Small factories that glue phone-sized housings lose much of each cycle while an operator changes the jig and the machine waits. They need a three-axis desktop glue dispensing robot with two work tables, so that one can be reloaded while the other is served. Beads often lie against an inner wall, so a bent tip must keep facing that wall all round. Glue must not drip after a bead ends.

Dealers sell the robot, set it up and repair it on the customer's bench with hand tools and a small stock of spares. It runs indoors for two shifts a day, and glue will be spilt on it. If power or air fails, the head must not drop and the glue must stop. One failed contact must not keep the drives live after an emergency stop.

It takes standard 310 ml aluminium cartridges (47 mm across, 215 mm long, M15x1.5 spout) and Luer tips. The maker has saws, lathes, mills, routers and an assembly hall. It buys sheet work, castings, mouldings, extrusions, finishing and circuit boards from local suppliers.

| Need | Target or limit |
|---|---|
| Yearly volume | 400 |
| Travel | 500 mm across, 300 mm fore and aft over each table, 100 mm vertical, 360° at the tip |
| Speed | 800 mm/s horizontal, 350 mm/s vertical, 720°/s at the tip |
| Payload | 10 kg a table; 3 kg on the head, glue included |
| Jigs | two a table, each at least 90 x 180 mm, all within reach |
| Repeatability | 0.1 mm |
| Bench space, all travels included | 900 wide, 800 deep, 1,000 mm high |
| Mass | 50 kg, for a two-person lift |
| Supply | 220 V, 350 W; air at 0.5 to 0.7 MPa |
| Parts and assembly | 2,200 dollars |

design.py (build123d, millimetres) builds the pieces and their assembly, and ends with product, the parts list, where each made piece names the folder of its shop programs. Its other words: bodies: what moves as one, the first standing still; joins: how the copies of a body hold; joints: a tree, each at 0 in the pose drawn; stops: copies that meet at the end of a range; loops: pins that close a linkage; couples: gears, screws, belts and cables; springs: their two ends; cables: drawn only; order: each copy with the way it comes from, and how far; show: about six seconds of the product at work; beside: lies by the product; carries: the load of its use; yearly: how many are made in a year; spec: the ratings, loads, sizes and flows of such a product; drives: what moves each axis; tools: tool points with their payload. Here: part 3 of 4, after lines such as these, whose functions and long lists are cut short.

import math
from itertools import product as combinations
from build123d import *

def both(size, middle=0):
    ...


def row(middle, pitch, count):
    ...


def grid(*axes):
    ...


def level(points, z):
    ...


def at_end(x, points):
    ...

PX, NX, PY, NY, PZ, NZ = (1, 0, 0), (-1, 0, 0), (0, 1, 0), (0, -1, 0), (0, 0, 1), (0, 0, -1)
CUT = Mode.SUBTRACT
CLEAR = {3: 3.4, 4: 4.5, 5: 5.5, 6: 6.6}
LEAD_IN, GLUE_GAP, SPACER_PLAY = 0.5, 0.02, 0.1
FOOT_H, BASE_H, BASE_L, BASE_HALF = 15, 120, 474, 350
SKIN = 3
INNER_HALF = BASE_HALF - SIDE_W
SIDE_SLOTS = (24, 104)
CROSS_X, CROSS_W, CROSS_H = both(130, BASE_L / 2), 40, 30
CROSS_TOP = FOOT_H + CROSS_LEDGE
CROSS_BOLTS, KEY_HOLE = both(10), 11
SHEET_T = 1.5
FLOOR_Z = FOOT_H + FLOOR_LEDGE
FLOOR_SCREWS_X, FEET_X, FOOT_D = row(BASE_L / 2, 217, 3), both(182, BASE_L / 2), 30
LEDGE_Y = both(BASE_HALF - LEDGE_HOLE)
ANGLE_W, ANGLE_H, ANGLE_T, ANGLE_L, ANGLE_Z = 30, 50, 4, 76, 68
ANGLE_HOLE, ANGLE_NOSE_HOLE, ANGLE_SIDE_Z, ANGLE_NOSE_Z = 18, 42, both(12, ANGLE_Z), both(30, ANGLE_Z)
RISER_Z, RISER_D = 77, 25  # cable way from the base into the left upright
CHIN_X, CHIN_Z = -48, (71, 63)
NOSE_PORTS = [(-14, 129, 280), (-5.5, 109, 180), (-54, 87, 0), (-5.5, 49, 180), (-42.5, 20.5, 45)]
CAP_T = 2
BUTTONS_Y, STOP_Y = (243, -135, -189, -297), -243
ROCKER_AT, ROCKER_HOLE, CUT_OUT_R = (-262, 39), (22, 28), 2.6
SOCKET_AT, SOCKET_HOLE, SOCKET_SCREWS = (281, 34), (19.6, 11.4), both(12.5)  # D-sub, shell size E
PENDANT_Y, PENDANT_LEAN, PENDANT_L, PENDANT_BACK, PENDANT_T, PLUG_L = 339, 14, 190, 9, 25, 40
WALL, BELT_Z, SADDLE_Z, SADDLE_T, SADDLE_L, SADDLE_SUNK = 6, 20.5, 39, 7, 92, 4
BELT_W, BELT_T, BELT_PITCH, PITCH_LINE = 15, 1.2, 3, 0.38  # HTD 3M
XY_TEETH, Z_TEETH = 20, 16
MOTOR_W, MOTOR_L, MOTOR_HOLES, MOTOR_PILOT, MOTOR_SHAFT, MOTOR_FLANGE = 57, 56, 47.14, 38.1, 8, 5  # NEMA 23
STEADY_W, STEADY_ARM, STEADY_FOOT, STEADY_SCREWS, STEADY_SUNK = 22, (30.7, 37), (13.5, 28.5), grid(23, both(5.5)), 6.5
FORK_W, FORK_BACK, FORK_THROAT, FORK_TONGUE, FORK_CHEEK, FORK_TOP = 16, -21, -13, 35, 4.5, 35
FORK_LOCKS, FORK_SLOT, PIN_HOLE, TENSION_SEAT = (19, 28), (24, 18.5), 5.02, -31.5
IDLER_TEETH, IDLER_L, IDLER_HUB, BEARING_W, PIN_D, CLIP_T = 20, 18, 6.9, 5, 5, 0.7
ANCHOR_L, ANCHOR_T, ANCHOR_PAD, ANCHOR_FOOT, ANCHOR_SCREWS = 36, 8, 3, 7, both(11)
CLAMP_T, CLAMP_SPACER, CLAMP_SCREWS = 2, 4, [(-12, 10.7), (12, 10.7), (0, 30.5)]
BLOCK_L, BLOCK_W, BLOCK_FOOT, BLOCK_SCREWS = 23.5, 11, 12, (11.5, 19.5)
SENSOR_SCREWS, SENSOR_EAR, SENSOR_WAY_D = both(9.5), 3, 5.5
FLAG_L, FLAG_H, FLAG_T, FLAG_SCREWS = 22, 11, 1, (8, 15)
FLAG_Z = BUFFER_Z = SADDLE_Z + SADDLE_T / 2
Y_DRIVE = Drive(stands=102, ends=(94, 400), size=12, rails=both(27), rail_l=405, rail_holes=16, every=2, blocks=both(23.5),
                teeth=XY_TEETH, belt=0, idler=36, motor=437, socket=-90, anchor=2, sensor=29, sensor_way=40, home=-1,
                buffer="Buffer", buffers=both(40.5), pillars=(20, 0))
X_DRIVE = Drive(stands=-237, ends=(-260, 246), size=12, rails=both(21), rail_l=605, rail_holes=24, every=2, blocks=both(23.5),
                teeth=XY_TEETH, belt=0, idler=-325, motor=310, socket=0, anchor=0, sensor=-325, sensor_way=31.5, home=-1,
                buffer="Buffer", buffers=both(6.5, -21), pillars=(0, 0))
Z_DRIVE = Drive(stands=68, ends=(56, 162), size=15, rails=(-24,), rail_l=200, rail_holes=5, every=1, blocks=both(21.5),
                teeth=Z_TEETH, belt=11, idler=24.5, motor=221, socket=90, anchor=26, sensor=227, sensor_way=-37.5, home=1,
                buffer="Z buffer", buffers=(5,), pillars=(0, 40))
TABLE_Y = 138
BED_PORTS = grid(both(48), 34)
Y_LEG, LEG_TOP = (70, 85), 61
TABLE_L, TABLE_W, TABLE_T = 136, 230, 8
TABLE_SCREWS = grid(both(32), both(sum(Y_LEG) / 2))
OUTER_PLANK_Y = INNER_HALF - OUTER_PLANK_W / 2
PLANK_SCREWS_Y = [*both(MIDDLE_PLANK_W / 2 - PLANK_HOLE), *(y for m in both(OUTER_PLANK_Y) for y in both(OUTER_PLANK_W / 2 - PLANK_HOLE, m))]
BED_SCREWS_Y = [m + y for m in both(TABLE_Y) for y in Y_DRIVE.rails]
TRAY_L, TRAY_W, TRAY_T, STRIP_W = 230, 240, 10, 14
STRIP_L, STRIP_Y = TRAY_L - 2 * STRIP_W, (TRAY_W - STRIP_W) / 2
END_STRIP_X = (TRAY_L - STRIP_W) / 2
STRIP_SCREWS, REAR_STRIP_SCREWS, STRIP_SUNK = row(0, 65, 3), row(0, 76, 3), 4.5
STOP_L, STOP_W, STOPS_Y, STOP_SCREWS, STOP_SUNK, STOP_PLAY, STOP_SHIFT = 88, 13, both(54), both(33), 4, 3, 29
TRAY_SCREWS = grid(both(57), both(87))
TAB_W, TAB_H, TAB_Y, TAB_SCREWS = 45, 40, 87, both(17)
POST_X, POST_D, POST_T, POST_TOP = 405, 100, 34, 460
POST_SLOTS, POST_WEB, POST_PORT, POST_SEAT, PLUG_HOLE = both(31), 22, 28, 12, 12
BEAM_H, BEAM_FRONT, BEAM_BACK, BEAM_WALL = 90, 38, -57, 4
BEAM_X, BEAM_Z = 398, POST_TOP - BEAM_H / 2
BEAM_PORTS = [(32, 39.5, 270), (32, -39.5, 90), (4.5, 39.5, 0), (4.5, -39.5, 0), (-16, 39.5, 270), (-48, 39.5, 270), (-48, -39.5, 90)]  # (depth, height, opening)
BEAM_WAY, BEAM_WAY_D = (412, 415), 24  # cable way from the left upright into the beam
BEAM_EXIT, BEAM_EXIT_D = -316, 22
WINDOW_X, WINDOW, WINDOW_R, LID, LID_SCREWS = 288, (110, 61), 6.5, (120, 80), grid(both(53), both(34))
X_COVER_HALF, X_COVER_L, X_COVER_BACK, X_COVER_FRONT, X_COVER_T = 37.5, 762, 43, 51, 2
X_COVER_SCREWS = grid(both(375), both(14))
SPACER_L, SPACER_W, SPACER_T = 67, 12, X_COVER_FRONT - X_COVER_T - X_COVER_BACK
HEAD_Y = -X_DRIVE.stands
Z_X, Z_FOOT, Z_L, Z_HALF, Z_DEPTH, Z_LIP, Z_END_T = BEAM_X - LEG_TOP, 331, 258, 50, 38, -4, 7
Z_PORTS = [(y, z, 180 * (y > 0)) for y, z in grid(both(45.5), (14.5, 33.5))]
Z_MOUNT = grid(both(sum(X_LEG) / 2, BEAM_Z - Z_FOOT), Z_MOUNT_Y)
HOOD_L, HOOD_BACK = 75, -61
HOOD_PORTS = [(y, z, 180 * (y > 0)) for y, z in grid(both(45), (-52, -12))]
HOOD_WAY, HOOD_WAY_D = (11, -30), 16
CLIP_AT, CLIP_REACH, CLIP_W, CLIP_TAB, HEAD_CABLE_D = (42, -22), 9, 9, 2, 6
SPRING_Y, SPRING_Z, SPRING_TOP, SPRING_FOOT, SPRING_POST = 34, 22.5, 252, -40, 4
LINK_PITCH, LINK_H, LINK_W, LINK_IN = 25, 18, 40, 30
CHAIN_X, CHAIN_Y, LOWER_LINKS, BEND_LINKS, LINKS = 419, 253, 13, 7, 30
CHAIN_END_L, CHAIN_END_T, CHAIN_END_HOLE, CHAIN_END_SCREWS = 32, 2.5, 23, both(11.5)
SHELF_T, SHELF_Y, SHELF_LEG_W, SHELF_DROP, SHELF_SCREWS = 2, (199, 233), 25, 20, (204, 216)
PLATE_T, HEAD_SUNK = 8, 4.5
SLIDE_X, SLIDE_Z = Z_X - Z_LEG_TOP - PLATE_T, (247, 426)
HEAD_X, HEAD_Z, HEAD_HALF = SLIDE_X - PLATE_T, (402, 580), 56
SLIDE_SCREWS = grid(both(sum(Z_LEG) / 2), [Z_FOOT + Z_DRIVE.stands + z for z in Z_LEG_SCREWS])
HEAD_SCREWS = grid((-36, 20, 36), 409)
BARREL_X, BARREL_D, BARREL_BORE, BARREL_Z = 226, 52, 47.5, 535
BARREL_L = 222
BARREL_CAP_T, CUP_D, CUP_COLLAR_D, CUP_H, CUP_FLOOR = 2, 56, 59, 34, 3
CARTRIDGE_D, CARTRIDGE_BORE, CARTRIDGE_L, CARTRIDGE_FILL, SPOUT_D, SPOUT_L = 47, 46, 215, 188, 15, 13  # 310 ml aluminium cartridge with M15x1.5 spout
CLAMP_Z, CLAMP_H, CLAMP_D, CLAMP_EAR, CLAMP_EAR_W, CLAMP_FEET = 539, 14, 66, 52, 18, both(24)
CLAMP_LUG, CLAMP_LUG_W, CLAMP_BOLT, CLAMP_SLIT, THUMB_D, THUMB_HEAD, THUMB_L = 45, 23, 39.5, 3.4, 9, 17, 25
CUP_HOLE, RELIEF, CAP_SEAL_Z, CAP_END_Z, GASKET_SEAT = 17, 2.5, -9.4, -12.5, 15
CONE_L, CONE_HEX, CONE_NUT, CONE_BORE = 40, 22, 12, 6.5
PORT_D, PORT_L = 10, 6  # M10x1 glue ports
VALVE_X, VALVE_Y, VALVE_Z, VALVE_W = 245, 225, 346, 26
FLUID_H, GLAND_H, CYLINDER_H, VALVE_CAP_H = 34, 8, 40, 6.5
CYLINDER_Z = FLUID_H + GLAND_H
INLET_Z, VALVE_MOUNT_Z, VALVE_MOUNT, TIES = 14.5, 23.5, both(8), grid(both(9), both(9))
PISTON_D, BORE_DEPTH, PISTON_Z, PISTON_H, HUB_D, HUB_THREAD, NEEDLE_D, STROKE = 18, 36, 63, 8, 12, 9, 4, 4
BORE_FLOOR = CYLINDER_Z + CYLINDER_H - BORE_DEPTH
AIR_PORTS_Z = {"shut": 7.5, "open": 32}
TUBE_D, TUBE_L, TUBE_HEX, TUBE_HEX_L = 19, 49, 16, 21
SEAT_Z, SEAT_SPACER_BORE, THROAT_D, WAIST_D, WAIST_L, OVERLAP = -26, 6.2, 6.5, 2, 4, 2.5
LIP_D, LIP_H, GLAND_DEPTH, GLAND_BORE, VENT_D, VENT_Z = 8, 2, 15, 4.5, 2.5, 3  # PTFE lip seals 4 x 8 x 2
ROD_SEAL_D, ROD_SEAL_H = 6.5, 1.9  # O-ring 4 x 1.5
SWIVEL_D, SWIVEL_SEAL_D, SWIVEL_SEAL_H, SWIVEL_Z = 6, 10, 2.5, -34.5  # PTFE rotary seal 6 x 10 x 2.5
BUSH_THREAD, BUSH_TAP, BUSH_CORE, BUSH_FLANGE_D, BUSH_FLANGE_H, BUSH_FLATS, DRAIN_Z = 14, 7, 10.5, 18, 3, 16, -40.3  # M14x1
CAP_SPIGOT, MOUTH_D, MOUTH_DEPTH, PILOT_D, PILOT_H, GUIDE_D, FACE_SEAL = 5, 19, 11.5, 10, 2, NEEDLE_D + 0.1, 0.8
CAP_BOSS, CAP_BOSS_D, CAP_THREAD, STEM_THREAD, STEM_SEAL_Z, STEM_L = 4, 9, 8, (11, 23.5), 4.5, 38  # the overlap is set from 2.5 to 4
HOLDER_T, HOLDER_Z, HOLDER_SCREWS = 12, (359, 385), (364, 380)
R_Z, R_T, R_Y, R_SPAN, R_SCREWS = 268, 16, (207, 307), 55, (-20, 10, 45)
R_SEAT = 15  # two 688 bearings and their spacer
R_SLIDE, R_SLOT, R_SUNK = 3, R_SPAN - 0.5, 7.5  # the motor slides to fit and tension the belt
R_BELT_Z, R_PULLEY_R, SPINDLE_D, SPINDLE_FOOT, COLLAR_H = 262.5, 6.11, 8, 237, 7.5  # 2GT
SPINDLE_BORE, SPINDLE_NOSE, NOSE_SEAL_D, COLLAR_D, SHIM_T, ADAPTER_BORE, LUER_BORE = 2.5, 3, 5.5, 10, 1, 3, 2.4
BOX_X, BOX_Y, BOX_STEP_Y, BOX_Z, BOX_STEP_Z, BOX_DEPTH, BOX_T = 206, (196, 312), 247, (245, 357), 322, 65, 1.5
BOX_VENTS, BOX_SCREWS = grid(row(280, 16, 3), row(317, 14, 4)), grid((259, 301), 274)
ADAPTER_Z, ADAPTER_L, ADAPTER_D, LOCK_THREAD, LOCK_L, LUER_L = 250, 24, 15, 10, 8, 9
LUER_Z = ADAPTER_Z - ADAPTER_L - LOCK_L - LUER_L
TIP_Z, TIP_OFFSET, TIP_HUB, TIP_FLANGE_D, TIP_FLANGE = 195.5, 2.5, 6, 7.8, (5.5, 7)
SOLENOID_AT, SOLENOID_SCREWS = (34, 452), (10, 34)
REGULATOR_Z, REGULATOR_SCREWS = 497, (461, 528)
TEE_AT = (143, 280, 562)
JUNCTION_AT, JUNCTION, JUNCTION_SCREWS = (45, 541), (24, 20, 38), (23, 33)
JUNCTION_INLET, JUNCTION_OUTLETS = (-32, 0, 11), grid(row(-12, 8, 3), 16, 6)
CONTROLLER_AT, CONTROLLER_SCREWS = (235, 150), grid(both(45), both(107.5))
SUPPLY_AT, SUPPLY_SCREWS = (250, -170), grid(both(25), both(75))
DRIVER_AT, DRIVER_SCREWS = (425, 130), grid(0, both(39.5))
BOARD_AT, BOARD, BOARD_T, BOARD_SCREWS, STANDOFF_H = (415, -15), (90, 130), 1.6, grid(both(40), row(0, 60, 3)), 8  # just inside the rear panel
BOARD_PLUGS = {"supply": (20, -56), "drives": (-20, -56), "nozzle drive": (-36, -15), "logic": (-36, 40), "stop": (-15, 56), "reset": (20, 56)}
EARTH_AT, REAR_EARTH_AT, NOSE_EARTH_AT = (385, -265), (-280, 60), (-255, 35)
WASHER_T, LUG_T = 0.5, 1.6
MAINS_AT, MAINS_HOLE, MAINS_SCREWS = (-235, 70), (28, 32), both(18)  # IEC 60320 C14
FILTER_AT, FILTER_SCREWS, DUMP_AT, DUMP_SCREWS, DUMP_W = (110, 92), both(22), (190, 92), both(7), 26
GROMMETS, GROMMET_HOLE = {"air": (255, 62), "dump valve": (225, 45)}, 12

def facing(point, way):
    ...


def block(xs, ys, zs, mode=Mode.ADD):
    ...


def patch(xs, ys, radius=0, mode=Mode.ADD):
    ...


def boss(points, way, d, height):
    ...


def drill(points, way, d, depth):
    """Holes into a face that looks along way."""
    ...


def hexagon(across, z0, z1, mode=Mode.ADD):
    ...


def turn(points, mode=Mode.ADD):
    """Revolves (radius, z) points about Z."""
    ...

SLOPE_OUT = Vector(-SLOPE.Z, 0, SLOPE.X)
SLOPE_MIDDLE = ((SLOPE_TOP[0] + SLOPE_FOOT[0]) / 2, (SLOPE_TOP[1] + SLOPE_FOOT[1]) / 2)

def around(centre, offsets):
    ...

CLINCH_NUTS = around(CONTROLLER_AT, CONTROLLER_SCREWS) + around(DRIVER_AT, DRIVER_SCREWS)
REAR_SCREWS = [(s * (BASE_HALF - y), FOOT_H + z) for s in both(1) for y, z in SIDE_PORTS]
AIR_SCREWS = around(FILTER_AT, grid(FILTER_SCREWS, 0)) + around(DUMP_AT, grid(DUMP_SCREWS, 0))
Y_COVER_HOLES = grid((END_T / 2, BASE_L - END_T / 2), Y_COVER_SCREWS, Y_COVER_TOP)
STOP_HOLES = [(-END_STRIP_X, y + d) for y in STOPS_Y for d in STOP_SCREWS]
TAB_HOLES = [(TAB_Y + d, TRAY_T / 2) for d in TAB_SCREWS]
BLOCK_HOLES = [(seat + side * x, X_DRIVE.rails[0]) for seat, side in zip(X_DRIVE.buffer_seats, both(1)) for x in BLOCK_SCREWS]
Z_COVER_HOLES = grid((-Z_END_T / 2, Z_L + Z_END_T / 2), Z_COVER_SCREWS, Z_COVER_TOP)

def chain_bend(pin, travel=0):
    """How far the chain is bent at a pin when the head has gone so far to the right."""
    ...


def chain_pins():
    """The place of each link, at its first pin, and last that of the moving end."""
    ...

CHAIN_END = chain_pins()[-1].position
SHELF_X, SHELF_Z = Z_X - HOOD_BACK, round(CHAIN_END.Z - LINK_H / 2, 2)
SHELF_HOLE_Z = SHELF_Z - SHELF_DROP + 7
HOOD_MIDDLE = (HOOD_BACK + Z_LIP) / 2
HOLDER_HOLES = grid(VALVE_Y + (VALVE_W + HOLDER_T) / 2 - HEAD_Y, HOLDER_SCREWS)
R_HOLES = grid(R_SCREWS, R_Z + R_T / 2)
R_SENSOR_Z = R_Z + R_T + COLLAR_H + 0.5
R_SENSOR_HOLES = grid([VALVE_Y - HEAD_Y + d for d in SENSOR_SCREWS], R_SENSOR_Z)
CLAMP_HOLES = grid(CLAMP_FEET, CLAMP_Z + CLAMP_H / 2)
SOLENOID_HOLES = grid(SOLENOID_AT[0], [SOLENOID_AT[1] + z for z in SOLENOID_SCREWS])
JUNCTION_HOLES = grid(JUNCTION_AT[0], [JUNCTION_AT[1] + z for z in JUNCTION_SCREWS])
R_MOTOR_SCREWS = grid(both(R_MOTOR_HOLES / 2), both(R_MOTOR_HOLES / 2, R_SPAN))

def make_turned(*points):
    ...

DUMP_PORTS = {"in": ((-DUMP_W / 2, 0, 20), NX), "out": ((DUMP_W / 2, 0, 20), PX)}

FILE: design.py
def make_dump_valve():
    with BuildPart() as piece:
        block(both(DUMP_W / 2), both(14), (0, 30))
        block(both(11), (-58, -14), (4, 30))  # coil and plug
        boss([(0, 14, 20)], PY, 9, 14)  # silencer
        drill(grid(DUMP_SCREWS, 0, 0), NZ, 4, 6)
        for at, way in DUMP_PORTS.values():
            drill([at], way, 5, 4.5)
    return piece.part


def make_junction_box():
    deep, wide, high = JUNCTION
    with BuildPart() as piece:
        block((-deep, 0), both(wide / 2), (0, high))
        boss([JUNCTION_INLET], PX, 12, 8)
        boss(JUNCTION_OUTLETS, NY, 7, 6)
        drill(grid(-deep, 0, JUNCTION_SCREWS), NX, CLEAR[3], deep)
    return piece.part


def make_cable_clip():
    """Its screw is Z; the cable runs along X."""
    r = HEAD_CABLE_D / 2
    with BuildPart() as piece:
        with BuildSketch(Plane.YZ):
            patch((-4, CLIP_REACH), (0, CLIP_TAB))
            with Locations((CLIP_REACH, r + 1)):
                Circle(r + 1)
                Circle(r, mode=CUT)
        extrude(amount=CLIP_W / 2, both=True)
        drill([(0, 0, CLIP_TAB)], PZ, CLEAR[3], CLIP_TAB)
    return piece.part


def make_air_fitting():
    with BuildPart() as piece:
        hexagon(9, 0, 9)
        boss([(0, 0, 9)], PZ, 8.5, 3)
        boss([(0, 0, 0)], NZ, 5, 3.5)
        drill([(0, 0, 12)], PZ, 4, 8)
        drill([(0, 0, 12)], PZ, 2.4, 16)
    return piece.part


def make_drain_nipple():
    with BuildPart() as piece:
        hexagon(4.5, 0, 2.5)
        turn([(0, -2.5), (1.5, -2.5), (1.5, 0), (1.1, 0), (1.1, 4.5), (1.4, 4.5), (1, 7), (0, 7)])
        drill([(0, 0, 7)], PZ, 1.5, 9.5)
    return piece.part


def make_elbow(thread, stud, d, high, arm, tube, bore):
    """Screws in along -Z; the tube leaves along +X."""
    with BuildPart() as piece:
        turn([(0, -stud), (thread / 2, -stud), (thread / 2, 0), (d / 2 - 0.5, 0), (d / 2 - 0.5, high), (0, high)])
        boss([(-d / 2, 0, high)], PX, d, arm + d / 2)
        drill([(arm, 0, high)], PX, tube, 8)
        drill([(arm, 0, high)], PX, bore + 0.2, arm + bore / 2 + 0.2)
        drill([(0, 0, -stud)], NZ, bore, stud + high)
    return piece.part


def make_tee():
    with BuildPart() as piece:
        boss([(0, 0, -14)], PZ, 11, 28)
        boss([(0, 0, 0)], PX, 10.5, 14)
        for way in (PZ, NZ, PX):
            boss([Vector(way) * 14], way, 9, 3)
            drill([Vector(way) * 17], way, 4, 9)
        drill([(0, 0, 17)], PZ, 2.6, 34)
        drill([(17, 0, 0)], PX, 2.4, 17)
    return piece.part


SOLENOID_PORTS = {"supply": ((-13, 0, 0), NZ), "open": ((-13, -9, 4.5), NY), "shut": ((-19, 9, 20), PY)}
REGULATOR_PORTS = {"in": ((0, 13, 22), PZ), "out": ((0, 24, 8), PY)}


def make_solenoid_valve():
    with BuildPart() as piece:
        block((-25, 0), both(9), (0, 45))
        drill(grid(-25, 0, SOLENOID_SCREWS), NX, CLEAR[3], 25)
        for at, way in SOLENOID_PORTS.values():
            drill([at], way, 5, 4.5)
    return piece.part


def make_solenoid_coil():
    with BuildPart() as piece:
        block((-24, -1), both(8.5), (45, 78))
        block((-58, -24), (-2, 14), (60, 86))
    return piece.part


def make_regulator():
    with BuildPart() as piece:
        block(both(11), (2, 24), both(22))
        block(both(4), (0, 2), (REGULATOR_SCREWS[0] - REGULATOR_Z - 5, REGULATOR_SCREWS[1] - REGULATOR_Z + 5))
        boss([(11, 13, -5)], PX, 16, 14)
        drill(grid(0, 2, [z - REGULATOR_Z for z in REGULATOR_SCREWS]), PY, CLEAR[3], 2)
        for at, way in REGULATOR_PORTS.values():
            drill([at], way, 5, 4.5)
    return piece.part


def make_gauge():
    with BuildPart() as piece:
        boss([(-39, 8, 0)], PY, 34, 15)
        fillet(piece.edges().filter_by(GeomType.CIRCLE), 3)
        boss([(-11, 16, 0)], NX, 8, 14)
    return piece.part


def make_cartridge():
    r, bore = CARTRIDGE_D / 2, CARTRIDGE_BORE / 2
    return make_turned((4, 1 - CUP_FLOOR - SPOUT_L), (SPOUT_D / 2, 1 - CUP_FLOOR - SPOUT_L), (SPOUT_D / 2, 0), (r, 0), (r, CARTRIDGE_L), (bore, CARTRIDGE_L), (bore, 1.5), (4, 1.5))


def make_glue_fitting():
    with BuildPart() as piece:
        hexagon(12, -7, 0)
        boss([(0, 0, 0)], PZ, PORT_D, PORT_L)
        boss([(0, 0, -7)], NZ, 11, 4)
        drill([(0, 0, -11)], NZ, 8, 10)
        drill([(0, 0, -11)], NZ, 5, 18)
    return piece.part


CONE_Z = BARREL_Z - CUP_FLOOR
FEED_TOP = Vector(BARREL_X, HEAD_Y, CONE_Z - CONE_L - 1)
GLUE_ELBOW = dict(thread=PORT_D, stud=4.5, d=14, high=9, arm=20, tube=8, bore=4.6)
AIR_ELBOW = dict(thread=5, stud=3.5, d=9, high=7.5, arm=14, tube=4, bore=2.2)
FEED_FOOT = Vector(VALVE_X - VALVE_W / 2 - GLUE_ELBOW["high"], VALVE_Y, VALVE_Z + INLET_Z + GLUE_ELBOW["arm"] - 8)


def make_feed_tube():
    top, lead = FEED_TOP - FEED_FOOT, Vector(0, 0, 11)
    with BuildPart() as piece:
        with BuildLine():
            Line((0, 0, 0), lead)
            Bezier(lead, 3 * lead, top - 3 * lead, top - lead)
            Line(top - lead, top)
        with BuildSketch():
            Circle(4)
            Circle(2.5, mode=CUT)
        sweep()
    return piece.part

def make_tip():
    """Z = 0 is the end of the Luer cone."""
    flange, hub, (under, top) = TIP_FLANGE_D / 2, TIP_HUB / 2, TIP_FLANGE
    with BuildPart() as piece:
        turn([(2.21, top), (flange, top), (flange, under), (hub, under), (hub, -5), (1.5, -8), (0.6, -8), (0.6, -3), (2, -1.5), (2, 0)])
        with BuildLine(Plane.XZ):
            TangentArc((0, -8), (TIP_OFFSET, TIP_Z - LUER_Z), tangent=(0, -1))
        with BuildSketch(Plane.XY.offset(-8)):
            Circle(0.8)
            Circle(0.6, mode=CUT)
        sweep()
    return piece.part


# ---- Where every copy sits, on which body, and in what order it goes in

PLACES, SADDLES, BODIES, JOINS, JOINTS, COUPLES, STOPS, DRIVES = {}, {}, {"frame": []}, [], [], [], [], []
SCREW_NAMES = {"ISO4762": "Cap screw", "ISO7380": "Button screw", "ISO10642": "Countersunk screw", "ISO4026": "Set screw"}
CAP, BUTTON, SUNK, SET = SCREW_NAMES.values()


def frame(origin, x, z):
    return Location(Plane(origin, x_dir=x, z_dir=z))


def point(place, p=(0, 0, 0)):
    return [round(v, 3) for v in (place * Pos(Vector(p))).position]


def heading(place, way):
    return [round(v, 5) for v in (place * Pos(Vector(way))).position - place.position]


class Group:
    """Pieces that are built together, placed in the group's own frame."""

    def __init__(self, name, body, place=Location()):
        self.name, self.body, self.place, self.steps = name, body, place, []

    def copy(self, piece, at=Location(), body=None):
        PLACES.setdefault(piece, []).append(self.place * at)
        name = f"{piece}-{len(PLACES[piece])}"
        BODIES.setdefault(body or self.body, []).append(name)
        return name

    def step(self, names, way, travel=40):
        """way: a direction, several moves, or a word for what is worked in place."""
        if not self.steps:
            how = {}
        elif isinstance(way, str):
            how = {"in_place": way}
        elif isinstance(way, list):
            how = {"path": [heading(self.place, move) for move in way]}
        else:
            how = {"from": heading(self.place, way), "travel": travel}
        self.steps.append({"put": names, **how})
        return names

    def put(self, piece, places=Location(), way=PZ, travel=40, body=None):
        names = self.step([self.copy(piece, at, body) for at in (places if isinstance(places, list) else [places])], way, travel)
        return names if isinstance(places, list) else names[0]

    def unit(self, pieces, at, way, travel=40):
        return self.step([self.copy(piece, at) for piece in pieces], way, travel)

    def screw(self, kind, size, points, way, body=None):
        return self.put(f"{kind} {size}", [facing(p, way) for p in points], way, int(size.split("x")[1]) + 25, body)

    def take(self, group, way, travel=60):
        self.steps.append({"group": group.name, "steps": group.steps})
        self.step(["@" + group.name], way, travel)

    def push_aside(self, names, shift):
        """For the last step."""
        self.steps[-1]["aside"] = {name: heading(self.place, shift) for name in names}


def join(how, piece, *others):
    JOINS.extend([other, piece, how] for other in others)


def joint(name, kind, on, moves, place, at, axis, **more):
    JOINTS.append({"name": name, "type": kind, "on": on, "moves": moves, "at": point(place, at), "axis": heading(place, axis), **more})


def set_screws(group, at, shaft, z, body, flat=0.5):
    for way, seat in ((PX, shaft / 2 - flat), (PY, shaft / 2)):
        group.screw(SET, "M3x4", [point(at, Vector(way) * (seat + 4) + Vector(0, 0, z))], tuple(heading(at, way)), body)


def linear_axis(name, kind, drive, place, profile, on, moves, speed, **more):
    """Profile, guides, belt drive and saddle of one axis."""
    small = "Z " if drive.teeth == Z_TEETH else ""
    axis, turning, idling = Group(f"{name} unit", on, place), f"{name} rotor", f"{name} idler"
    join("snap", axis.put(profile), axis.put("Sensor grommet", Pos(drive.sensor, drive.sensor_way, 0)))
    for y in drive.rails:
        axis.put(f"{kind} rail", Pos(drive.middle, y, drive.seat))
    axis.screw(CAP, "M3x10", level(drive.rail_screws, drive.seat + drive.guide["seat"]), PZ)  # a second rail's are tightened as the saddle is run along it
    blocks = [axis.put(f"Guide block {drive.size}", [Pos(drive.stands + x, y, drive.seat) for y in drive.rails], NX, 200, moves) for x in drive.blocks[::-1]][::-1]

    centre = Pos(drive.idler, drive.fork, BELT_Z)
    belt_set = Group(f"{name} belt set", on, place)
    belt_set.put("Idler fork", Pos(drive.idler, drive.fork, 0))
    idler_wheel, _ = belt_set.step([belt_set.copy("Idler", centre, idling), belt_set.copy("Idler bearing inner", centre * Pos(0, 0, -IDLER_L / 2))], PY, 30)
    belt_set.put("Idler pin", centre)
    belt_set.put("Idler clip", [centre * Pos(0, 0, z) * Rot(0, 0, -90) for z in (IDLER_L / 2, -IDLER_L / 2 - CLIP_T)], PY, 20)
    belt = belt_set.put(f"{kind} belt", Pos(0, 0, BELT_Z), "threaded")  # an open length whose ends meet in the clamp
    along, back = drive.stands + drive.anchor, drive.belt + drive.radius - ANCHOR_PAD + CLAMP_SPACER + CLAMP_T
    anchor = belt_set.put("Belt anchor", Pos(along, drive.belt + drive.radius, 0), body=moves)
    belt_set.put("Clamp spacer", [facing((along + x, back - CLAMP_T, z), NY) for x, z in CLAMP_SCREWS], PY, 20, moves)
    belt_set.put("Belt clamp", frame((along, back, 0), PX, NY), PY, 20, moves)
    belt_set.screw(BUTTON, "M3x12", [(along + x, back, z) for x, z in CLAMP_SCREWS], PY, moves)
    axis.take(belt_set, PZ)
    axis.push_aside(blocks[0] + blocks[1], (85, 0, 0))

    # The fork has no screws yet, so the belt lies slack enough for the pulley's flange to pass up through it.
    seat = Pos(drive.motor, drive.belt, 0)
    shaft, motor = seat * Rot(0, 0, drive.socket), Group(f"{name} motor", turning, place)
    brake = [motor.copy("Z brake", shaft, on)] if small else []
    case = (small + "motor").capitalize()
    stator, motor_rotor, *_ = motor.step([motor.copy(case, shaft, on), motor.copy(f"{case} rotor", shaft), *brake], PZ)
    pulley = motor.put((small + "pulley").capitalize(), shaft * Pos(0, 0, BELT_Z))
    set_screws(motor, shaft, MOTOR_SHAFT, BELT_Z - BELT_W / 2 - 5.5, turning)
    axis.take(motor, NZ, 100)
    axis.screw(CAP, "M4x10" if small else "M4x12", level(drive.motor_screws, -MOTOR_FLANGE), NZ)
    steady = Group(f"{name} steady", on, place * seat)
    arm, bearing = steady.put("Shaft steady"), Pos(0, 0, STEADY_ARM[1] - BEARING_W)
    outer, inner = steady.step([steady.copy("Shaft bearing outer", bearing), steady.copy("Shaft bearing inner", bearing, turning)], PZ, 20)
    join("glue", arm, outer)
    join("press", inner, motor_rotor)  # a light press, as this ring turns under the belt's pull
    axis.take(steady, PZ)
    axis.screw(CAP, "M4x30", level(drive.steady_screws, STEADY_ARM[1] - STEADY_SUNK), PZ)  # tightened once the shaft has centred the bearing
    # These are tightened once the end screw has set each strand to the drive's peak force: 125 N, on Z 160 N.
    axis.screw(CAP, "M4x10", level(drive.lock_screws, WALL + FORK_CHEEK), PZ)
    axis.put("Home sensor", Pos(drive.sensor, drive.rails[-1], drive.seat))
    axis.screw(CAP, "M3x10", level(drive.sensor_screws, drive.seat + SENSOR_EAR), PZ)

    saddle = Group(f"{name} saddle", moves, place * Pos(drive.stands, 0, 0))
    SADDLES[name] = saddle.put(f"{kind} saddle")
    out = (drive.home, 0, 0)
    saddle.put("Home flag", frame((drive.home * SADDLE_L / 2, drive.rails[-1], FLAG_Z), (0, drive.home, 0), out), out)
    saddle.screw(BUTTON, "M3x6", [(x + drive.home * FLAG_T, y, z) for x, y, z in drive.flag_screws], out)
    if small:
        saddle.put("Spring post", facing((SPRING_FOOT, SPRING_Y, SADDLE_Z), NZ), NZ)
        axis.put("Spring post", Pos(SPRING_TOP, SPRING_Y, WALL))

    def fit_saddle(group):
        group.take(saddle, PZ)
        for head, size, points, sunk in ((CAP, "M3x6", drive.block_screws, SADDLE_SUNK), (SUNK, "M4x16", drive.anchor_screws, 0)):
            group.screw(head, size, level(around((drive.stands, 0), points), SADDLE_Z + SADDLE_T - sunk), PZ, moves)

    travel, lead = [end - drive.stands for end in drive.ends], drive.teeth * BELT_PITCH
    joint(name, "slide", on, moves, place, (drive.stands, drive.rails[0], drive.seat + 6), PX, range=travel, **more)
    joint(turning, "hinge", on, turning, place, (drive.motor, drive.belt, 0), PZ)
    joint(idling, "hinge", on, idling, place, (drive.idler, drive.fork, BELT_Z), PZ)
    COUPLES.append({"follows": turning, "drive": name, "ratio": -360 / lead, "between": [pulley, anchor], "belt": belt})  # the rotor drives the slide
    COUPLES.append({"follows": idling, "drive": turning, "between": [idler_wheel, pulley], "belt": belt})
    holding = 1.2 * 2000 * math.pi / lead  # 1.2 N m, of which 60 % is left when running
    DRIVES.append({"joint": name, "by": [stator, motor_rotor], "rated": int(0.6 * holding), "peak": int(holding), "speed": speed, "brake": bool(brake)})
    return axis, fit_saddle


def end_stop(axis, name, drive, end, piece, at):
    """A plate or block with the buffers that the saddle meets at one end (0 or 1) of its travel."""
    stop, way, pillar = Group(f"{name} end {end + 1}", axis.body, axis.place), (PX, NX)[end], drive.pillars[end]
    stop.put(piece, at)
    seats = [frame(p, PY, way) for p in grid(drive.buffer_seats[end], drive.buffers, BUFFER_Z)]
    if pillar:
        stop.put(f"Pillar {pillar}", seats, way)
    buffer, *_ = stop.put(drive.buffer, [seat * Pos(0, 0, pillar) for seat in seats], way)
    STOPS.append({"joint": name, "at": drive.ends[end] - drive.stands, "between": [SADDLES[name], buffer]})
    return stop


def within(group, place, body=None):
    """The same group, seen from another frame."""
    view = Group(group.name, body or group.body, place)
    view.steps = group.steps
    return view


Y_PLACES = {"Y1": Pos(0, TABLE_Y, CROSS_TOP), "Y2": Pos(0, -TABLE_Y, CROSS_TOP)}
TABLES = {"Y1": "left table", "Y2": "right table"}
X_PLACE = frame((BEAM_X, 0, BEAM_Z), NY, NX)
Z_PLACE = frame((Z_X, HEAD_Y, Z_FOOT), PZ, NX)
REAR_PLACE = frame((BASE_L, 0, 0), PY, PX)
VALVE_PLACE = Pos(VALVE_X, VALVE_Y, VALVE_Z)
SOLENOID_PLACE = Pos(HEAD_X, HEAD_Y + SOLENOID_AT[0], SOLENOID_AT[1])
REGULATOR_PLACE = Pos(HEAD_X + PLATE_T / 2, HEAD_Y + HEAD_HALF, REGULATOR_Z)
JUNCTION_PLACE = Pos(HEAD_X, HEAD_Y + JUNCTION_AT[0], JUNCTION_AT[1])
CLIP_PLACE = Pos(point(Z_PLACE, (Z_L + Z_END_T, *CLIP_AT)))
DUMP_PLACE = REAR_PLACE * Pos(*DUMP_AT, SHEET_T)
SOCKET_PLACE = frame((CHIN_X, *SOCKET_AT), NY, NX)
LEAN = math.radians(PENDANT_LEAN)
PENDANT_PLACE = frame((-74.6, PENDANT_Y, PLUG_L * math.cos(LEAN) - 10.5 * math.sin(LEAN)), NY, (-math.cos(LEAN), 0, math.sin(LEAN)))
SAFE_Z = 40  # the controller lifts the tip over the strips and the wipe tab before it crosses them


def on_slope(y, out=0):
    return frame(Vector(SLOPE_MIDDLE[0], y, SLOPE_MIDDLE[1]) + SLOPE_OUT * out, NY, SLOPE_OUT)


def build_nose():
    nose, out, inward = Group("nose", "frame"), tuple(SLOPE_OUT), tuple(-SLOPE_OUT)
    profile = nose.put("Nose", Rot(0, 0, -90))
    nose.put("Button", [on_slope(y) for y in BUTTONS_Y], out)
    nose.put("Button nut", [on_slope(y, -SKIN - 3) for y in BUTTONS_Y], inward, 90)
    nose.unit(["Stop switch", "Stop mushroom"], on_slope(STOP_Y), out)
    nose.put("Stop nut", on_slope(STOP_Y, -SKIN - 3), inward, 90)
    join("snap", profile, nose.unit(["Rocker body", "Rocker"], frame((CHIN_X, *ROCKER_AT), NY, NX), NX)[0])
    nose.put("Pendant socket", SOCKET_PLACE, [(15, 0, 0), (0, 0, 38), (60, 0, 0)])
    nose.put("Jack post", [SOCKET_PLACE * Pos(x, 0, 0) * Rot(0, 0, 30) for x in SOCKET_SCREWS], NX)
    for piece, x in (("Toothed washer", 0), ("Earth lug", WASHER_T)):
        nose.put(piece, facing((x, *NOSE_EARTH_AT), PX), PX)
    nose.screw(CAP, "M4x8", [(WASHER_T + LUG_T, *NOSE_EARTH_AT)], PX)
    return nose


def build_y_unit(name):
    unit, fit_saddle = linear_axis(name, "Y", Y_DRIVE, Y_PLACES[name], "Y bed", "frame", TABLES[name], 800, after={"Z": SAFE_Z})
    fit_saddle(unit)
    for end, (x, way) in enumerate(((0, NX), (BASE_L, PX))):
        unit.take(end_stop(unit, name, Y_DRIVE, end, "Y end plate", Pos(x, 0, 0) * Rot(0, 0, 180 * end)), way)
        unit.screw(BUTTON, "M4x16", at_end(x, BED_PORTS), way)
    unit.screw(CAP, "M4x16", [(Y_DRIVE.idler + TENSION_SEAT, 0, BELT_Z)], NX)
    unit.put("Y cover")
    unit.screw(SUNK, "M3x8", Y_COVER_HOLES, PZ)
    return unit


def build_base(robot):
    robot.put("Right side", Pos(0, -BASE_HALF, FOOT_H))
    for side in both(1):
        y, inward = side * INNER_HALF, (0, -side, 0)
        robot.put("Corner bracket", frame((0, y, ANGLE_Z), (0, 0, -side), inward), inward if side < 0 else PX)
        if side > 0:
            robot.screw(CAP, "M5x10", grid(ANGLE_T, y - ANGLE_NOSE_HOLE, ANGLE_NOSE_Z), PX)
            robot.put("Left side", Pos(BASE_L, BASE_HALF, FOOT_H) * Rot(0, 0, 180), PY)
        robot.screw(CAP, "M5x10", grid(ANGLE_HOLE, y - side * ANGLE_T, ANGLE_SIDE_Z), inward)
        if side < 0:
            robot.take(build_nose(), NX)
            robot.screw(CAP, "M5x10", grid(ANGLE_T, y + ANGLE_NOSE_HOLE, ANGLE_NOSE_Z), PX)
    for side in both(1):
        robot.put("Nose cap", frame((0, side * BASE_HALF + CAP_T * (side > 0), 0), PX, NY), (0, side, 0))
        robot.screw(BUTTON, "M5x12", [(x, side * (BASE_HALF + CAP_T), z) for x, z, _ in NOSE_PORTS], (0, side, 0))
    under = CROSS_TOP - SKIN
    robot.put("Cross member", [Pos(x, 0, CROSS_TOP - CROSS_H / 2) * Rot(0, 0, 90) for x in CROSS_X], PX, BASE_L)
    robot.screw(CAP, "M6x10", grid([x + d for x in CROSS_X for d in CROSS_BOLTS], LEDGE_Y, under), NZ)
    join("snap", "Left side-1", robot.put("Riser bush", frame((POST_X, INNER_HALF, RISER_Z), PZ, NY), NY))
    for name in Y_PLACES:
        robot.take(build_y_unit(name), PZ, 100)
    robot.screw(CAP, "M5x10", grid(CROSS_X, BED_SCREWS_Y, under), NZ)
    robot.put("Middle plank", Pos(0, 0, CROSS_TOP), PX, BASE_L + 10)
    robot.put("Outer plank", [Pos(0, y, CROSS_TOP) for y in both(OUTER_PLANK_Y)], PX, BASE_L + 10)
    robot.screw(CAP, "M5x10", grid(CROSS_X, PLANK_SCREWS_Y, under), NZ)


def build_gantry(robot):
    beam, fit_saddle = linear_axis("X", "X", X_DRIVE, X_PLACE, "Beam", "frame", "carriage", 800, after={"Z": SAFE_Z})
    fit_saddle(beam)
    for end, seat in enumerate(X_DRIVE.buffer_seats):
        beam.take(end_stop(beam, "X", X_DRIVE, end, "Stop block", Pos(seat, X_DRIVE.rails[0], X_DRIVE.seat) * Rot(0, 0, 180 - 180 * end)), PZ)
    beam.screw(CAP, "M4x20", level(BLOCK_HOLES, X_DRIVE.seat + BLOCK_FOOT), PZ)
    join("snap", "Beam-1", beam.put("Beam bush", frame((BEAM_EXIT, BEAM_H / 2, BEAM_X - CHAIN_X), PZ, PY), PY))
    beam.put("Motor lid", Pos(WINDOW_X, 0, BEAM_BACK - CAP_T), NZ)
    beam.screw(BUTTON, "M3x6", level(around((WINDOW_X, 0), LID_SCREWS), BEAM_BACK - CAP_T), NZ)
    for side, piece in ((-1, "Right upright"), (1, "Left upright")):
        out, y = (0, side, 0), side * BASE_HALF
        bolts = lambda depth: grid([POST_X + x for x in POST_SLOTS], y + side * depth, [FOOT_H + z for z in SIDE_SLOTS])
        robot.put("Slot nut", [frame(p, PX, out) for p in bolts(0)], PX, 130)
        column, beam_ends = Group(piece.lower(), "frame"), [Vector(BEAM_X - z, y, BEAM_Z + v) for z, v, _ in BEAM_PORTS]
        post = column.put(piece, frame((POST_X, y, FOOT_H), PZ, out))
        column.put("Upright sleeve", [facing(p, out) for p in beam_ends], (0, -side, 0))
        if side > 0:
            join("snap", post, column.put("Upright bush", frame((BEAM_WAY[0], y, BEAM_WAY[1]), PZ, NY), NY))
        robot.take(column, out)
        robot.screw(CAP, "M6x20", bolts(POST_SEAT), out)
        join("snap", post, *robot.put("Hole plug", [frame(p, PZ, out) for p in bolts(POST_T)], out))
        if side < 0:
            robot.take(beam, PY)
        robot.screw(BUTTON, "M4x45", [p + Vector(out) * POST_T for p in beam_ends], out)
        robot.put("Upright cap", Pos(POST_X, y + side * POST_T / 2, POST_TOP) * Rot(0, 0, 90 - 90 * side))
        robot.screw(BUTTON, "M4x8", grid([POST_X + x for x in POST_SLOTS], y + side * POST_PORT, POST_TOP + CAP_T), PZ)
    front = within(robot, X_PLACE)
    front.screw(BUTTON, "M4x45", [(-BASE_HALF - POST_T, X_DRIVE.belt, BELT_Z)], NX)
    front.put("Cover spacer", [Pos(x, 0, X_COVER_BACK + SPACER_T / 2) * Rot(0, 0, 90) for x, y in X_COVER_SCREWS if y > 0])
    front.put("X cover")  # with its spacers out it slides off sideways, behind the Z unit
    front.screw(BUTTON, "M3x12", level(X_COVER_SCREWS, X_COVER_FRONT), PZ)


def build_z_unit(robot):
    unit, fit_saddle = linear_axis("Z", "Z", Z_DRIVE, Z_PLACE, "Z body", "carriage", "head", 350)
    unit.take(end_stop(unit, "Z", Z_DRIVE, 0, "Z bottom plate", Location()), NX)
    unit.screw(SUNK, "M3x16", at_end(-Z_END_T, Z_PORTS), NX)
    unit.screw(CAP, "M4x16", [(Z_DRIVE.idler + TENSION_SEAT, Z_DRIVE.fork, BELT_Z)], NX)
    unit.take(end_stop(unit, "Z", Z_DRIVE, 1, "Z top plate", Pos(Z_L, 0, 0)), PX)
    unit.screw(SUNK, "M3x16", at_end(Z_L + Z_END_T, Z_PORTS), PX)
    hood = unit.put("Motor hood", Pos(Z_L - HOOD_L, 0, 0), NZ, 100)
    join("snap", hood, unit.put("Hood bush", Pos(Z_L - HOOD_L, 0, 0) * frame((*HOOD_WAY, HOOD_BACK), PX, NZ), NZ))
    unit.screw(SUNK, "M3x16", at_end(Z_L + Z_END_T, HOOD_PORTS), PX)
    unit.put("Hood floor", frame((Z_L - HOOD_L - CAP_T, 0, HOOD_MIDDLE), PY, PX), NX)
    unit.screw(CAP, "M3x10", at_end(Z_L - HOOD_L - CAP_T, HOOD_PORTS), NX)
    mounted = within(robot, Z_PLACE, "carriage")
    mounted.take(unit, PZ)
    for pair in (Z_MOUNT[2:], Z_MOUNT[:2]):
        mounted.screw(CAP, "M5x16", level(pair, WALL), PZ)
    mounted.push_aside(["Guide block 15-1", "Guide block 15-2"], (30, 0, 0))
    mounted.put("Balance spring", facing((Z_DRIVE.stands + SPRING_FOOT + SPRING_POST / 2, SPRING_Y, SPRING_Z), PX))  # hooked on both posts as the saddle goes on
    fit_saddle(mounted)
    mounted.put("Z cover")
    mounted.screw(BUTTON, "M3x8", Z_COVER_HOLES, PZ)


FIRST_FREE_LINK = LOWER_LINKS - 1
LINK_BODIES = ["frame" if k < FIRST_FREE_LINK else f"chain link {k + 1}" for k in range(LINKS)]


def build_chain(robot):
    pins = chain_pins()
    shelf, holes = Group("chain bracket", "carriage"), grid([CHAIN_X + d for d in CHAIN_END_SCREWS], CHAIN_END.Y + CHAIN_END_HOLE)
    bracket = shelf.put("Chain bracket", Pos(SHELF_X, HEAD_Y, SHELF_Z))
    join("press", bracket, *shelf.put("Clinch nut", [facing(p, NZ) for p in level(holes, SHELF_Z - SHELF_T)], NZ))  # self-clinching
    robot.take(shelf, PX)
    robot.screw(BUTTON, "M3x6", grid(SHELF_X + SHELF_T, SHELF_SCREWS, SHELF_HOLE_Z), PX, "carriage")
    robot.put("Chain fixed end", pins[0])
    robot.screw(BUTTON, "M3x6", grid([CHAIN_X + d for d in CHAIN_END_SCREWS], CHAIN_Y + CHAIN_END_HOLE, POST_TOP + CHAIN_END_T), PZ)
    for k, body in enumerate(LINK_BODIES):
        robot.put("Chain link", pins[k], "threaded", body=body)
        if k >= FIRST_FREE_LINK:
            least = 0 if k == FIRST_FREE_LINK else -3.7
            joint(f"chain pin {k + 1}", "hinge", LINK_BODIES[k - 1], body, pins[k], (0, 0, 0), NY, range=[round(a - chain_bend(k), 1) for a in (least, 30.5)], limp=True)
    robot.put("Chain moving end", pins[-1], "threaded", body="carriage")
    robot.screw(BUTTON, "M3x8", level(holes, SHELF_Z + CHAIN_END_T), PZ, "carriage")
    robot.put("Cable clip", CLIP_PLACE, body="carriage")
    robot.screw(BUTTON, "M3x8", [point(CLIP_PLACE, (0, 0, CLIP_TAB))], PZ, "carriage")


def build_valve():
    valve, top, face_down = Group("valve", "head", VALVE_PLACE), CYLINDER_Z + CYLINDER_H, Rot(180, 0, 0)
    valve.put("Fluid body")
    valve.put("Seat seal", Pos(0, 0, FACE_SEAL / 2), NZ)
    tube = Group("seat tube", "head", VALVE_PLACE)
    tube.put("Seat tube")
    tube.put("Needle seal", Pos(0, 0, SEAT_Z))
    tube.put("Seat spacer", Pos(0, 0, SEAT_Z + LIP_H))
    tube.put("Swivel seal", Pos(0, 0, SWIVEL_Z - SWIVEL_SEAL_H - SPACER_PLAY), NZ)
    tube.put("Swivel bush", Pos(0, 0, -TUBE_L), NZ)
    tube.put("Drain nipple", facing((-TUBE_D / 2, 0, DRAIN_Z), NX), NX)
    valve.take(tube, NZ)
    valve.put("Needle seal", Pos(0, 0, FLUID_H - GLAND_DEPTH + LIP_H + SPACER_PLAY) * face_down)
    valve.put("Gland plate", Pos(0, 0, FLUID_H))
    motor = Group("air cylinder", "head", VALVE_PLACE * Pos(0, 0, CYLINDER_Z))
    cylinder = motor.put("Air cylinder")
    motor.put("Rod seal", Pos(0, 0, ROD_SEAL_H / 2 - PILOT_H), NZ)
    valve.take(motor, PZ)
    valve.put("Valve spring", Pos(0, 0, BORE_FLOOR))
    plunger = Group("needle", "needle", VALVE_PLACE)
    needle = plunger.put("Valve needle", Pos(0, 0, SEAT_Z))
    piston = plunger.put("Piston", Pos(0, 0, PISTON_Z))
    join("glue", needle, piston)  # thread locker
    plunger.put("Piston seal", Pos(0, 0, PISTON_Z + PISTON_H / 2))  # it and the rod seal run in silicone grease
    valve.take(plunger, PZ, 130)
    cap = Group("valve cap", "head", VALVE_PLACE)
    cap.put("Valve cap", Pos(0, 0, top))
    cap.put("Spigot seal", Pos(0, 0, top - CAP_SPIGOT / 2))
    valve.take(cap, PZ)
    valve.screw(CAP, "M3x55", level(TIES, top + VALVE_CAP_H - 3.5), PZ)
    adjuster, tip = Group("stroke screw", "head", VALVE_PLACE), PISTON_Z + PISTON_H
    stroke_screw = adjuster.put("Stroke screw", Pos(0, 0, tip))  # sets the suck-back, and is locked by its nut; no joint of its own
    adjuster.put("Lock nut", Pos(0, 0, top + VALVE_CAP_H), NZ)
    adjuster.put("Stem seal", Pos(0, 0, tip + STEM_SEAL_Z), NZ)
    valve.take(adjuster, PZ)
    valve.put("Valve holder", Pos(0, VALVE_W / 2, 0), PY)
    valve.screw(CAP, "M4x20", grid(VALVE_MOUNT, VALVE_W / 2 + HOLDER_T, VALVE_MOUNT_Z), PY)
    valve.put("Air elbow", [frame((0, VALVE_W / 2, CYLINDER_Z + z), NX, PY) for z in AIR_PORTS_Z.values()], PY)
    valve.put("Glue elbow", frame((-VALVE_W / 2, 0, INLET_Z), PZ, NX), NX)
    joint("valve", "slide", "head", "needle", VALVE_PLACE, (0, 0, PISTON_Z), NZ, range=[0, STROKE])
    STOPS.extend([{"joint": "valve", "at": 0, "between": [piston, stroke_screw]}, {"joint": "valve", "at": STROKE, "between": [piston, cylinder]}])
    DRIVES.append({"joint": "valve", "by": [cylinder, piston], "rated": 120, "peak": 165, "speed": 100})
    return valve


def build_nozzle_drive():
    place = Pos(VALVE_X, VALVE_Y, R_Z)
    drive, belt_z = Group("nozzle drive", "head", place), R_BELT_Z - R_Z
    bracket = drive.put("Spindle bracket")
    for z in (R_SEAT - BEARING_W, 0):
        if z == 0:
            drive.put("Spindle spacer", Pos(0, 0, BEARING_W), NZ, body="nozzle")
        outer, _ = drive.step([drive.copy("Spindle bearing outer", Pos(0, 0, z)), drive.copy("Spindle bearing inner", Pos(0, 0, z), "nozzle")], NZ, 25)
        join("glue", bracket, outer)
    spindle = drive.put("Spindle", Pos(0, 0, R_T), PZ, 60, "nozzle")
    drive.put("Spindle shim", Pos(0, 0, -SHIM_T), NZ, 50, "nozzle")
    join("glue", spindle, drive.put("Home vane", Pos(0, 0, R_T + COLLAR_H), body="nozzle"))
    driven = drive.put("Spindle pulley", Pos(0, 0, belt_z), NZ, body="nozzle")
    set_screws(drive, Pos(0, 0, belt_z), SPINDLE_D, -8, "nozzle", 0)
    shaft = Pos(0, R_SPAN, R_T) * Rot(0, 180, 0)
    motor = Group("R motor", "R rotor", place)
    stator, motor_rotor = motor.step([motor.copy("Nozzle motor", shaft, "head"), motor.copy("Nozzle motor rotor", shaft)], PZ)
    driving = motor.put("Nozzle motor pulley", shaft * Pos(0, 0, R_T - belt_z), NZ)
    set_screws(motor, shaft, 5, R_T - belt_z - 8, "R rotor")
    drive.take(motor, PZ)
    drive.screw(CAP, "M3x12", level(R_MOTOR_SCREWS, R_SUNK), NZ)
    belt = drive.put("Nozzle belt", Pos(0, R_SPAN / 2, belt_z) * Rot(0, 0, 90), "wound")  # slipped over the pulleys with the motor slid in
    nozzle = Group("nozzle adapter", "nozzle", place)
    nozzle.put("Nozzle adapter", Pos(0, 0, ADAPTER_Z - R_Z))
    nozzle.put("Nose seal", Pos(0, 0, SPINDLE_FOOT - FACE_SEAL / 2 - R_Z))
    drive.take(nozzle, NZ)
    drive.put("Tip", Pos(0, 0, LUER_Z - R_Z), NZ, body="nozzle")  # a new tip is aimed rearward with R at home, locked, and taught on the wipe tab
    drive.put("Tip nut", Pos(0, 0, LUER_Z + TIP_FLANGE[0] - R_Z), NZ, body="nozzle")
    joint("R", "hinge", "head", "nozzle", place, (0, 0, R_T / 2), PZ, range=[-180, 180])
    joint("R rotor", "hinge", "head", "R rotor", place, (0, R_SPAN, R_T), PZ)
    COUPLES.append({"follows": "R rotor", "drive": "R", "between": [driving, driven], "belt": belt})
    DRIVES.append({"joint": "R", "by": [stator, motor_rotor], "rated": 0.25, "peak": 0.4, "speed": 720})
    return drive

def build_head(robot):
    slide = Group("slide", "head", Pos(SLIDE_X, HEAD_Y, 0))
    slide.put("Slide plate", Pos(0, 0, SLIDE_Z[0]))
    slide.put("Home sensor", frame((0, VALVE_Y - HEAD_Y, R_SENSOR_Z), PY, NX), NX)
    slide.screw(CAP, "M3x10", at_end(-SENSOR_EAR, R_SENSOR_HOLES), NX)
    slide.take(build_nozzle_drive(), NX)
    slide.screw(SUNK, "M4x16", at_end(PLATE_T, R_HOLES), PX)
    slide.take(build_valve(), [(0, 0, 25), (-60, 0, 0)])
    slide.screw(CAP, "M4x12", at_end(PLATE_T - HEAD_SUNK, HOLDER_HOLES), PX)
    head = within(robot, Location(), "head")
    head.take(slide, NX)
    head.screw(CAP, "M4x12", at_end(SLIDE_X + HEAD_SUNK, around((HEAD_Y, 0), SLIDE_SCREWS)), NX)
    head.put("Nozzle box", frame((BOX_X, BOX_Y[0], BOX_Z[0]), PY, PX), NX, 80)
    head.screw(BUTTON, "M3x6", at_end(BOX_X, BOX_SCREWS), NX)

    plate = Group("head plate", "head")
    plate.put("Head plate", Pos(HEAD_X, HEAD_Y, HEAD_Z[0]))
    clamp = plate.put("Barrel clamp", Pos(BARREL_X, HEAD_Y, CLAMP_Z), NX)
    plate.screw(SUNK, "M5x16", at_end(SLIDE_X, around((HEAD_Y, 0), CLAMP_HOLES)), PX)
    plate.unit(["Solenoid valve", "Solenoid coil"], SOLENOID_PLACE, NX)
    plate.screw(CAP, "M3x30", at_end(HEAD_X - 25, around((HEAD_Y, 0), SOLENOID_HOLES)), NX)
    for (at, way), arm in zip(SOLENOID_PORTS.values(), (NX, NX, PZ)):
        plate.put("Air elbow", SOLENOID_PLACE * frame(at, arm, way), way)
    plate.put("Junction box", JUNCTION_PLACE, NX)
    plate.screw(CAP, "M3x30", at_end(HEAD_X - JUNCTION[0], around((HEAD_Y, 0), JUNCTION_HOLES)), NX)
    plate.unit(["Regulator", "Gauge"], REGULATOR_PLACE, PY)
    plate.screw(BUTTON, "M3x8", grid(HEAD_X + PLATE_T / 2, HEAD_Y + HEAD_HALF + 2, REGULATOR_SCREWS), PY)
    plate.put("Air fitting", REGULATOR_PLACE * facing(*REGULATOR_PORTS["in"]))
    plate.put("Air elbow", REGULATOR_PLACE * frame(REGULATOR_PORTS["out"][0], PZ, PY), PY)
    head.take(plate, PZ, 220)
    head.screw(SUNK, "M5x16", at_end(HEAD_X, around((HEAD_Y, 0), HEAD_SCREWS)), NX)
    feed = head.put("Feed tube", Pos(FEED_FOOT), PZ, 20)

    barrel = Group("barrel", "head", Pos(BARREL_X, HEAD_Y, BARREL_Z))
    join("clamp", barrel.put("Barrel cup"), clamp)
    barrel.put("Barrel tube")
    barrel.step([barrel.copy("Cartridge"), barrel.copy("Cartridge piston", Pos(0, 0, CARTRIDGE_FILL))], PZ, 240)
    outlet = Group("outlet", "head", barrel.place * Pos(0, 0, -CUP_FLOOR))
    outlet.put("Outlet cone")
    outlet.put("Spout gasket", Pos(0, 0, -GASKET_SEAT))
    barrel.take(outlet, NZ)
    join("press", feed, barrel.put("Glue fitting", Pos(0, 0, -CUP_FLOOR - CONE_L), NZ), "Glue elbow-1")  # the fittings' collets grip the tube
    lid = Group("barrel cap", "head", barrel.place * Pos(0, 0, BARREL_L))
    lid.put("Barrel cap")
    lid.put("Cap seal", Pos(0, 0, CAP_SEAL_Z), NZ)
    lid.put("Air fitting", Pos(0, 0, BARREL_CAP_T))
    barrel.take(lid, PZ)
    head.take(barrel, PZ, 90)
    head.put("Thumb screw", facing((BARREL_X - CLAMP_LUG_W / 2, HEAD_Y - CLAMP_BOLT, CLAMP_Z + CLAMP_H / 2), NX), NX)
    head.put("Air tee", Pos(TEE_AT), NX)


def earth_point(group, sheet, at):
    """A stud pressed in from the sheet's outer face, which is Z = 0 of at."""
    stud = within(group, group.place * at)
    join("press", sheet, stud.put("Earth stud", way=NZ))  # self-clinching
    for piece, z in (("Toothed washer", 0), ("Earth lug", WASHER_T), ("Nut M4", WASHER_T + LUG_T)):
        stud.put(piece, Pos(0, 0, SHEET_T + z))


def build_electrics(robot):
    floor, under = Group("floor", "frame", Pos(0, 0, FLOOR_Z)), -SHEET_T
    sheet = floor.put("Floor", Pos(0, 0, under))
    posts = around(BOARD_AT, BOARD_SCREWS)
    join("press", sheet, *floor.put("Clinch nut", [facing(p, NZ) for p in level(CLINCH_NUTS, under)], NZ),
         *floor.put("Standoff", [Pos(p) for p in level(posts, under)], NZ))  # self-clinching
    earth_point(floor, sheet, Pos(*EARTH_AT, under))
    floor.put("Controller", Pos(*CONTROLLER_AT, 0))
    floor.put("Nozzle driver", Pos(*DRIVER_AT, 0))
    floor.screw(BUTTON, "M3x6", level(CLINCH_NUTS, SHEET_T), PZ)
    floor.put("Power supply", Pos(*SUPPLY_AT, 0))
    floor.screw(BUTTON, "M4x6", level(around(SUPPLY_AT, SUPPLY_SCREWS), under), NZ)
    floor.put("Stop board", Pos(*BOARD_AT, under + STANDOFF_H))
    floor.screw(BUTTON, "M3x6", level(posts, under + STANDOFF_H + BOARD_T), PZ)
    robot.take(floor, NZ, 80)
    robot.screw(BUTTON, "M4x8", grid(FLOOR_SCREWS_X, LEDGE_Y, FLOOR_Z + under), NZ)
    robot.put("Foot", [Pos(p) for p in grid(FEET_X, LEDGE_Y, FLOOR_Z)], NZ)

    rear = Group("rear panel", "frame", REAR_PLACE)
    panel = rear.put("Rear panel")
    earth_point(rear, panel, facing((*REAR_EARTH_AT, SHEET_T), NZ))
    rear.put("Mains inlet", Pos(*MAINS_AT, SHEET_T), PZ, 50)
    rear.screw(BUTTON, "M3x8", level(around(MAINS_AT, grid(MAINS_SCREWS, 0)), SHEET_T + 3), PZ)
    rear.put("Nut M3", [facing(p, NZ) for p in level(around(MAINS_AT, grid(MAINS_SCREWS, 0)), 0)], NZ, 50)
    rear.put("Air filter", Pos(*FILTER_AT, SHEET_T))
    dump = within(rear, DUMP_PLACE)
    dump.put("Dump valve")
    for at, way in DUMP_PORTS.values():
        dump.put("Air fitting", facing(at, way), way, 20)
    rear.screw(BUTTON, "M4x6", level(AIR_SCREWS, 0), NZ)
    join("snap", panel, *rear.put("Grommet", [Pos(p) for p in level(GROMMETS.values(), 0)]))
    robot.take(rear, PX)
    robot.screw(BUTTON, "M4x8", at_end(BASE_L + SHEET_T, REAR_SCREWS), PX)


def build_table(robot, name):
    table = within(robot, Y_PLACES[name] * Pos(Y_DRIVE.stands, 0, LEG_TOP), TABLES[name])
    table.put("Table plate")
    table.screw(SUNK, "M5x16", level(TABLE_SCREWS, TABLE_T), PZ)
    tray, top, across = Group(f"{name} tray", TABLES[name], table.place * Pos(0, 0, TABLE_T)), 2 * TRAY_T, Rot(0, 0, 90)
    tray.put("Tray plate")
    tray.put("Side strip", [Pos(0, y, TRAY_T) for y in both(STRIP_Y)])
    tray.screw(CAP, "M3x12", grid(STRIP_SCREWS, both(STRIP_Y), top - STRIP_SUNK), PZ)
    tray.put("Middle strip", Pos(0, 0, TRAY_T))
    tray.put("Rear strip", Pos(END_STRIP_X, 0, TRAY_T) * across)
    tray.screw(SUNK, "M3x16", grid(STRIP_SCREWS, 0, top) + grid(END_STRIP_X, REAR_STRIP_SCREWS, top), PZ)
    tray.put("Front stop", [Pos(-END_STRIP_X, y, TRAY_T) * across for y in STOPS_Y])
    tray.screw(CAP, "M3x12", level(STOP_HOLES, top - STOP_SUNK), PZ)
    if name == "Y1":
        tray.put("Wipe tab", frame((TRAY_L / 2, TAB_Y, 0), PY, PX), PX)
        tray.screw(CAP, "M3x16", at_end(TRAY_L / 2 + TRAY_T, TAB_HOLES), PX)
    table.take(tray, [(0, 0, 10), (-250, 0, 0)])
    table.screw(SUNK, "M3x16", level(TRAY_SCREWS, TABLE_T + TRAY_T), PZ)


def build_robot():
    robot = Group("robot", "frame")
    for stage in (build_base, build_gantry, build_z_unit, build_chain, build_head, build_electrics):
        stage(robot)
    for name in TABLES:
        build_table(robot, name)
    join("press", "Pendant socket-1", robot.put("Cable plug", SOCKET_PLACE * Pos(0, 0, 4), NX))  # plugged in and held by thumb screws
    pendant = Group("pendant", "frame", PENDANT_PLACE)
    back, front, *_ = pendant.unit(["Pendant back", "Pendant front", "Pendant screen", "Pendant keys"], Location(), PZ)
    join("press", front, pendant.put("Cable plug", frame((0, 0, 15), PX, NY), NY))  # likewise
    robot.take(pendant, PY, 120)
    return robot.steps


ORDER = build_robot()


# ---- Cables and air tubes

SERVICE_LOOP, LOOM_Z, HEADER_H = 200, 70, 12


def run(body, d, *corners_):
    """Straight runs on one body, with each corner rounded to 3.5 diameters."""
    p = [Vector(c) for c in corners_]
    ways = [(b - a).normalized() for a, b in zip(p, p[1:])]
    marks = [(p[0], ways[0])]
    for corner, before, after in zip(p[1:], ways, ways[1:]):
        reach = 3.5 * d * math.tan(math.radians(before.get_angle(after)) / 2)
        marks += [(corner - before * reach, before), (corner + after * reach, after)]
    return [through(body, at, way) for at, way in marks + [(p[-1], ways[-1])]]


def through(body, at, way):
    return [body, [round(v, 2) for v in at], [round(v, 3) for v in Vector(way).normalized()]]


def cable(name, d, *legs, finish="black rubber"):
    return {"name": name, "d": d, "finish": finish, "through": [mark for leg in legs for mark in leg]}


def lead(name, d, *corners_, body="frame", finish="black rubber"):
    return cable(name, d, run(body, d, *corners_), finish=finish)


def terminal(side, k):
    """The controller's k-th terminal on its front (-1) or rear (1) edge."""
    return (CONTROLLER_AT[0] + side * 61, row(CONTROLLER_AT[1], 11.5, 16)[k], FLOOR_Z + 26)


def board_plug(name, z=FLOOR_Z - SHEET_T + STANDOFF_H + BOARD_T + HEADER_H):
    return (*around(BOARD_AT, [BOARD_PLUGS[name]])[0], z)


def slack(k, lane, way=-1):
    """From a rear terminal, once to and fro over the floor: enough to swing the floor out about its front edge and wire it there."""
    x, (_, y, z) = 320 + 6 * lane, terminal(1, k)
    return [terminal(1, k), (x, y, z), (x, y + way * SERVICE_LOOP, FLOOR_Z + 7), (x, y + way * SERVICE_LOOP, LOOM_Z), (x, y, LOOM_Z)]


def riser(start, lane, inner):
    """From the base up the left upright to the beam's end."""
    x, top_x, y = POST_X + lane, BEAM_WAY[0] - 3.5 + lane, BASE_HALF + POST_T - 10 - inner
    low, high = RISER_Z + inner, BEAM_WAY[1] - inner
    return [*start, (x, start[-1][1], start[-1][2]), (x, 290, low), (x, y, low), (top_x, y, high)]


def to_carriage(d, start, lane):
    """Up the upright, out of the beam and through the chain."""
    pins, x, y = chain_pins(), CHAIN_X + lane, -BEAM_EXIT
    way = run("frame", d, *riser(start, lane, -2), (x, y, BEAM_WAY[1] + 2), (x, y, pins[0].position.Z), (x, CHAIN_Y, pins[0].position.Z))
    links = [through(LINK_BODIES[k], point(pins[k], (LINK_PITCH / 2, lane, 0)), heading(pins[k], PX)) for k in range(FIRST_FREE_LINK - 1, LINKS)]
    return way + links


def from_chain(d, lane, *corners_):
    return run("carriage", d, (CHAIN_X + lane, CHAIN_END.Y + 12, CHAIN_END.Z), *corners_)


def from_button(y, x, z):
    back = point(on_slope(y, -26))
    y = max(y, ANGLE_H + 34 - INNER_HALF)
    return [back, point(on_slope(y, -(SLOPE_MIDDLE[1] - z) / SLOPE_OUT.Z)), (x, y, z)]
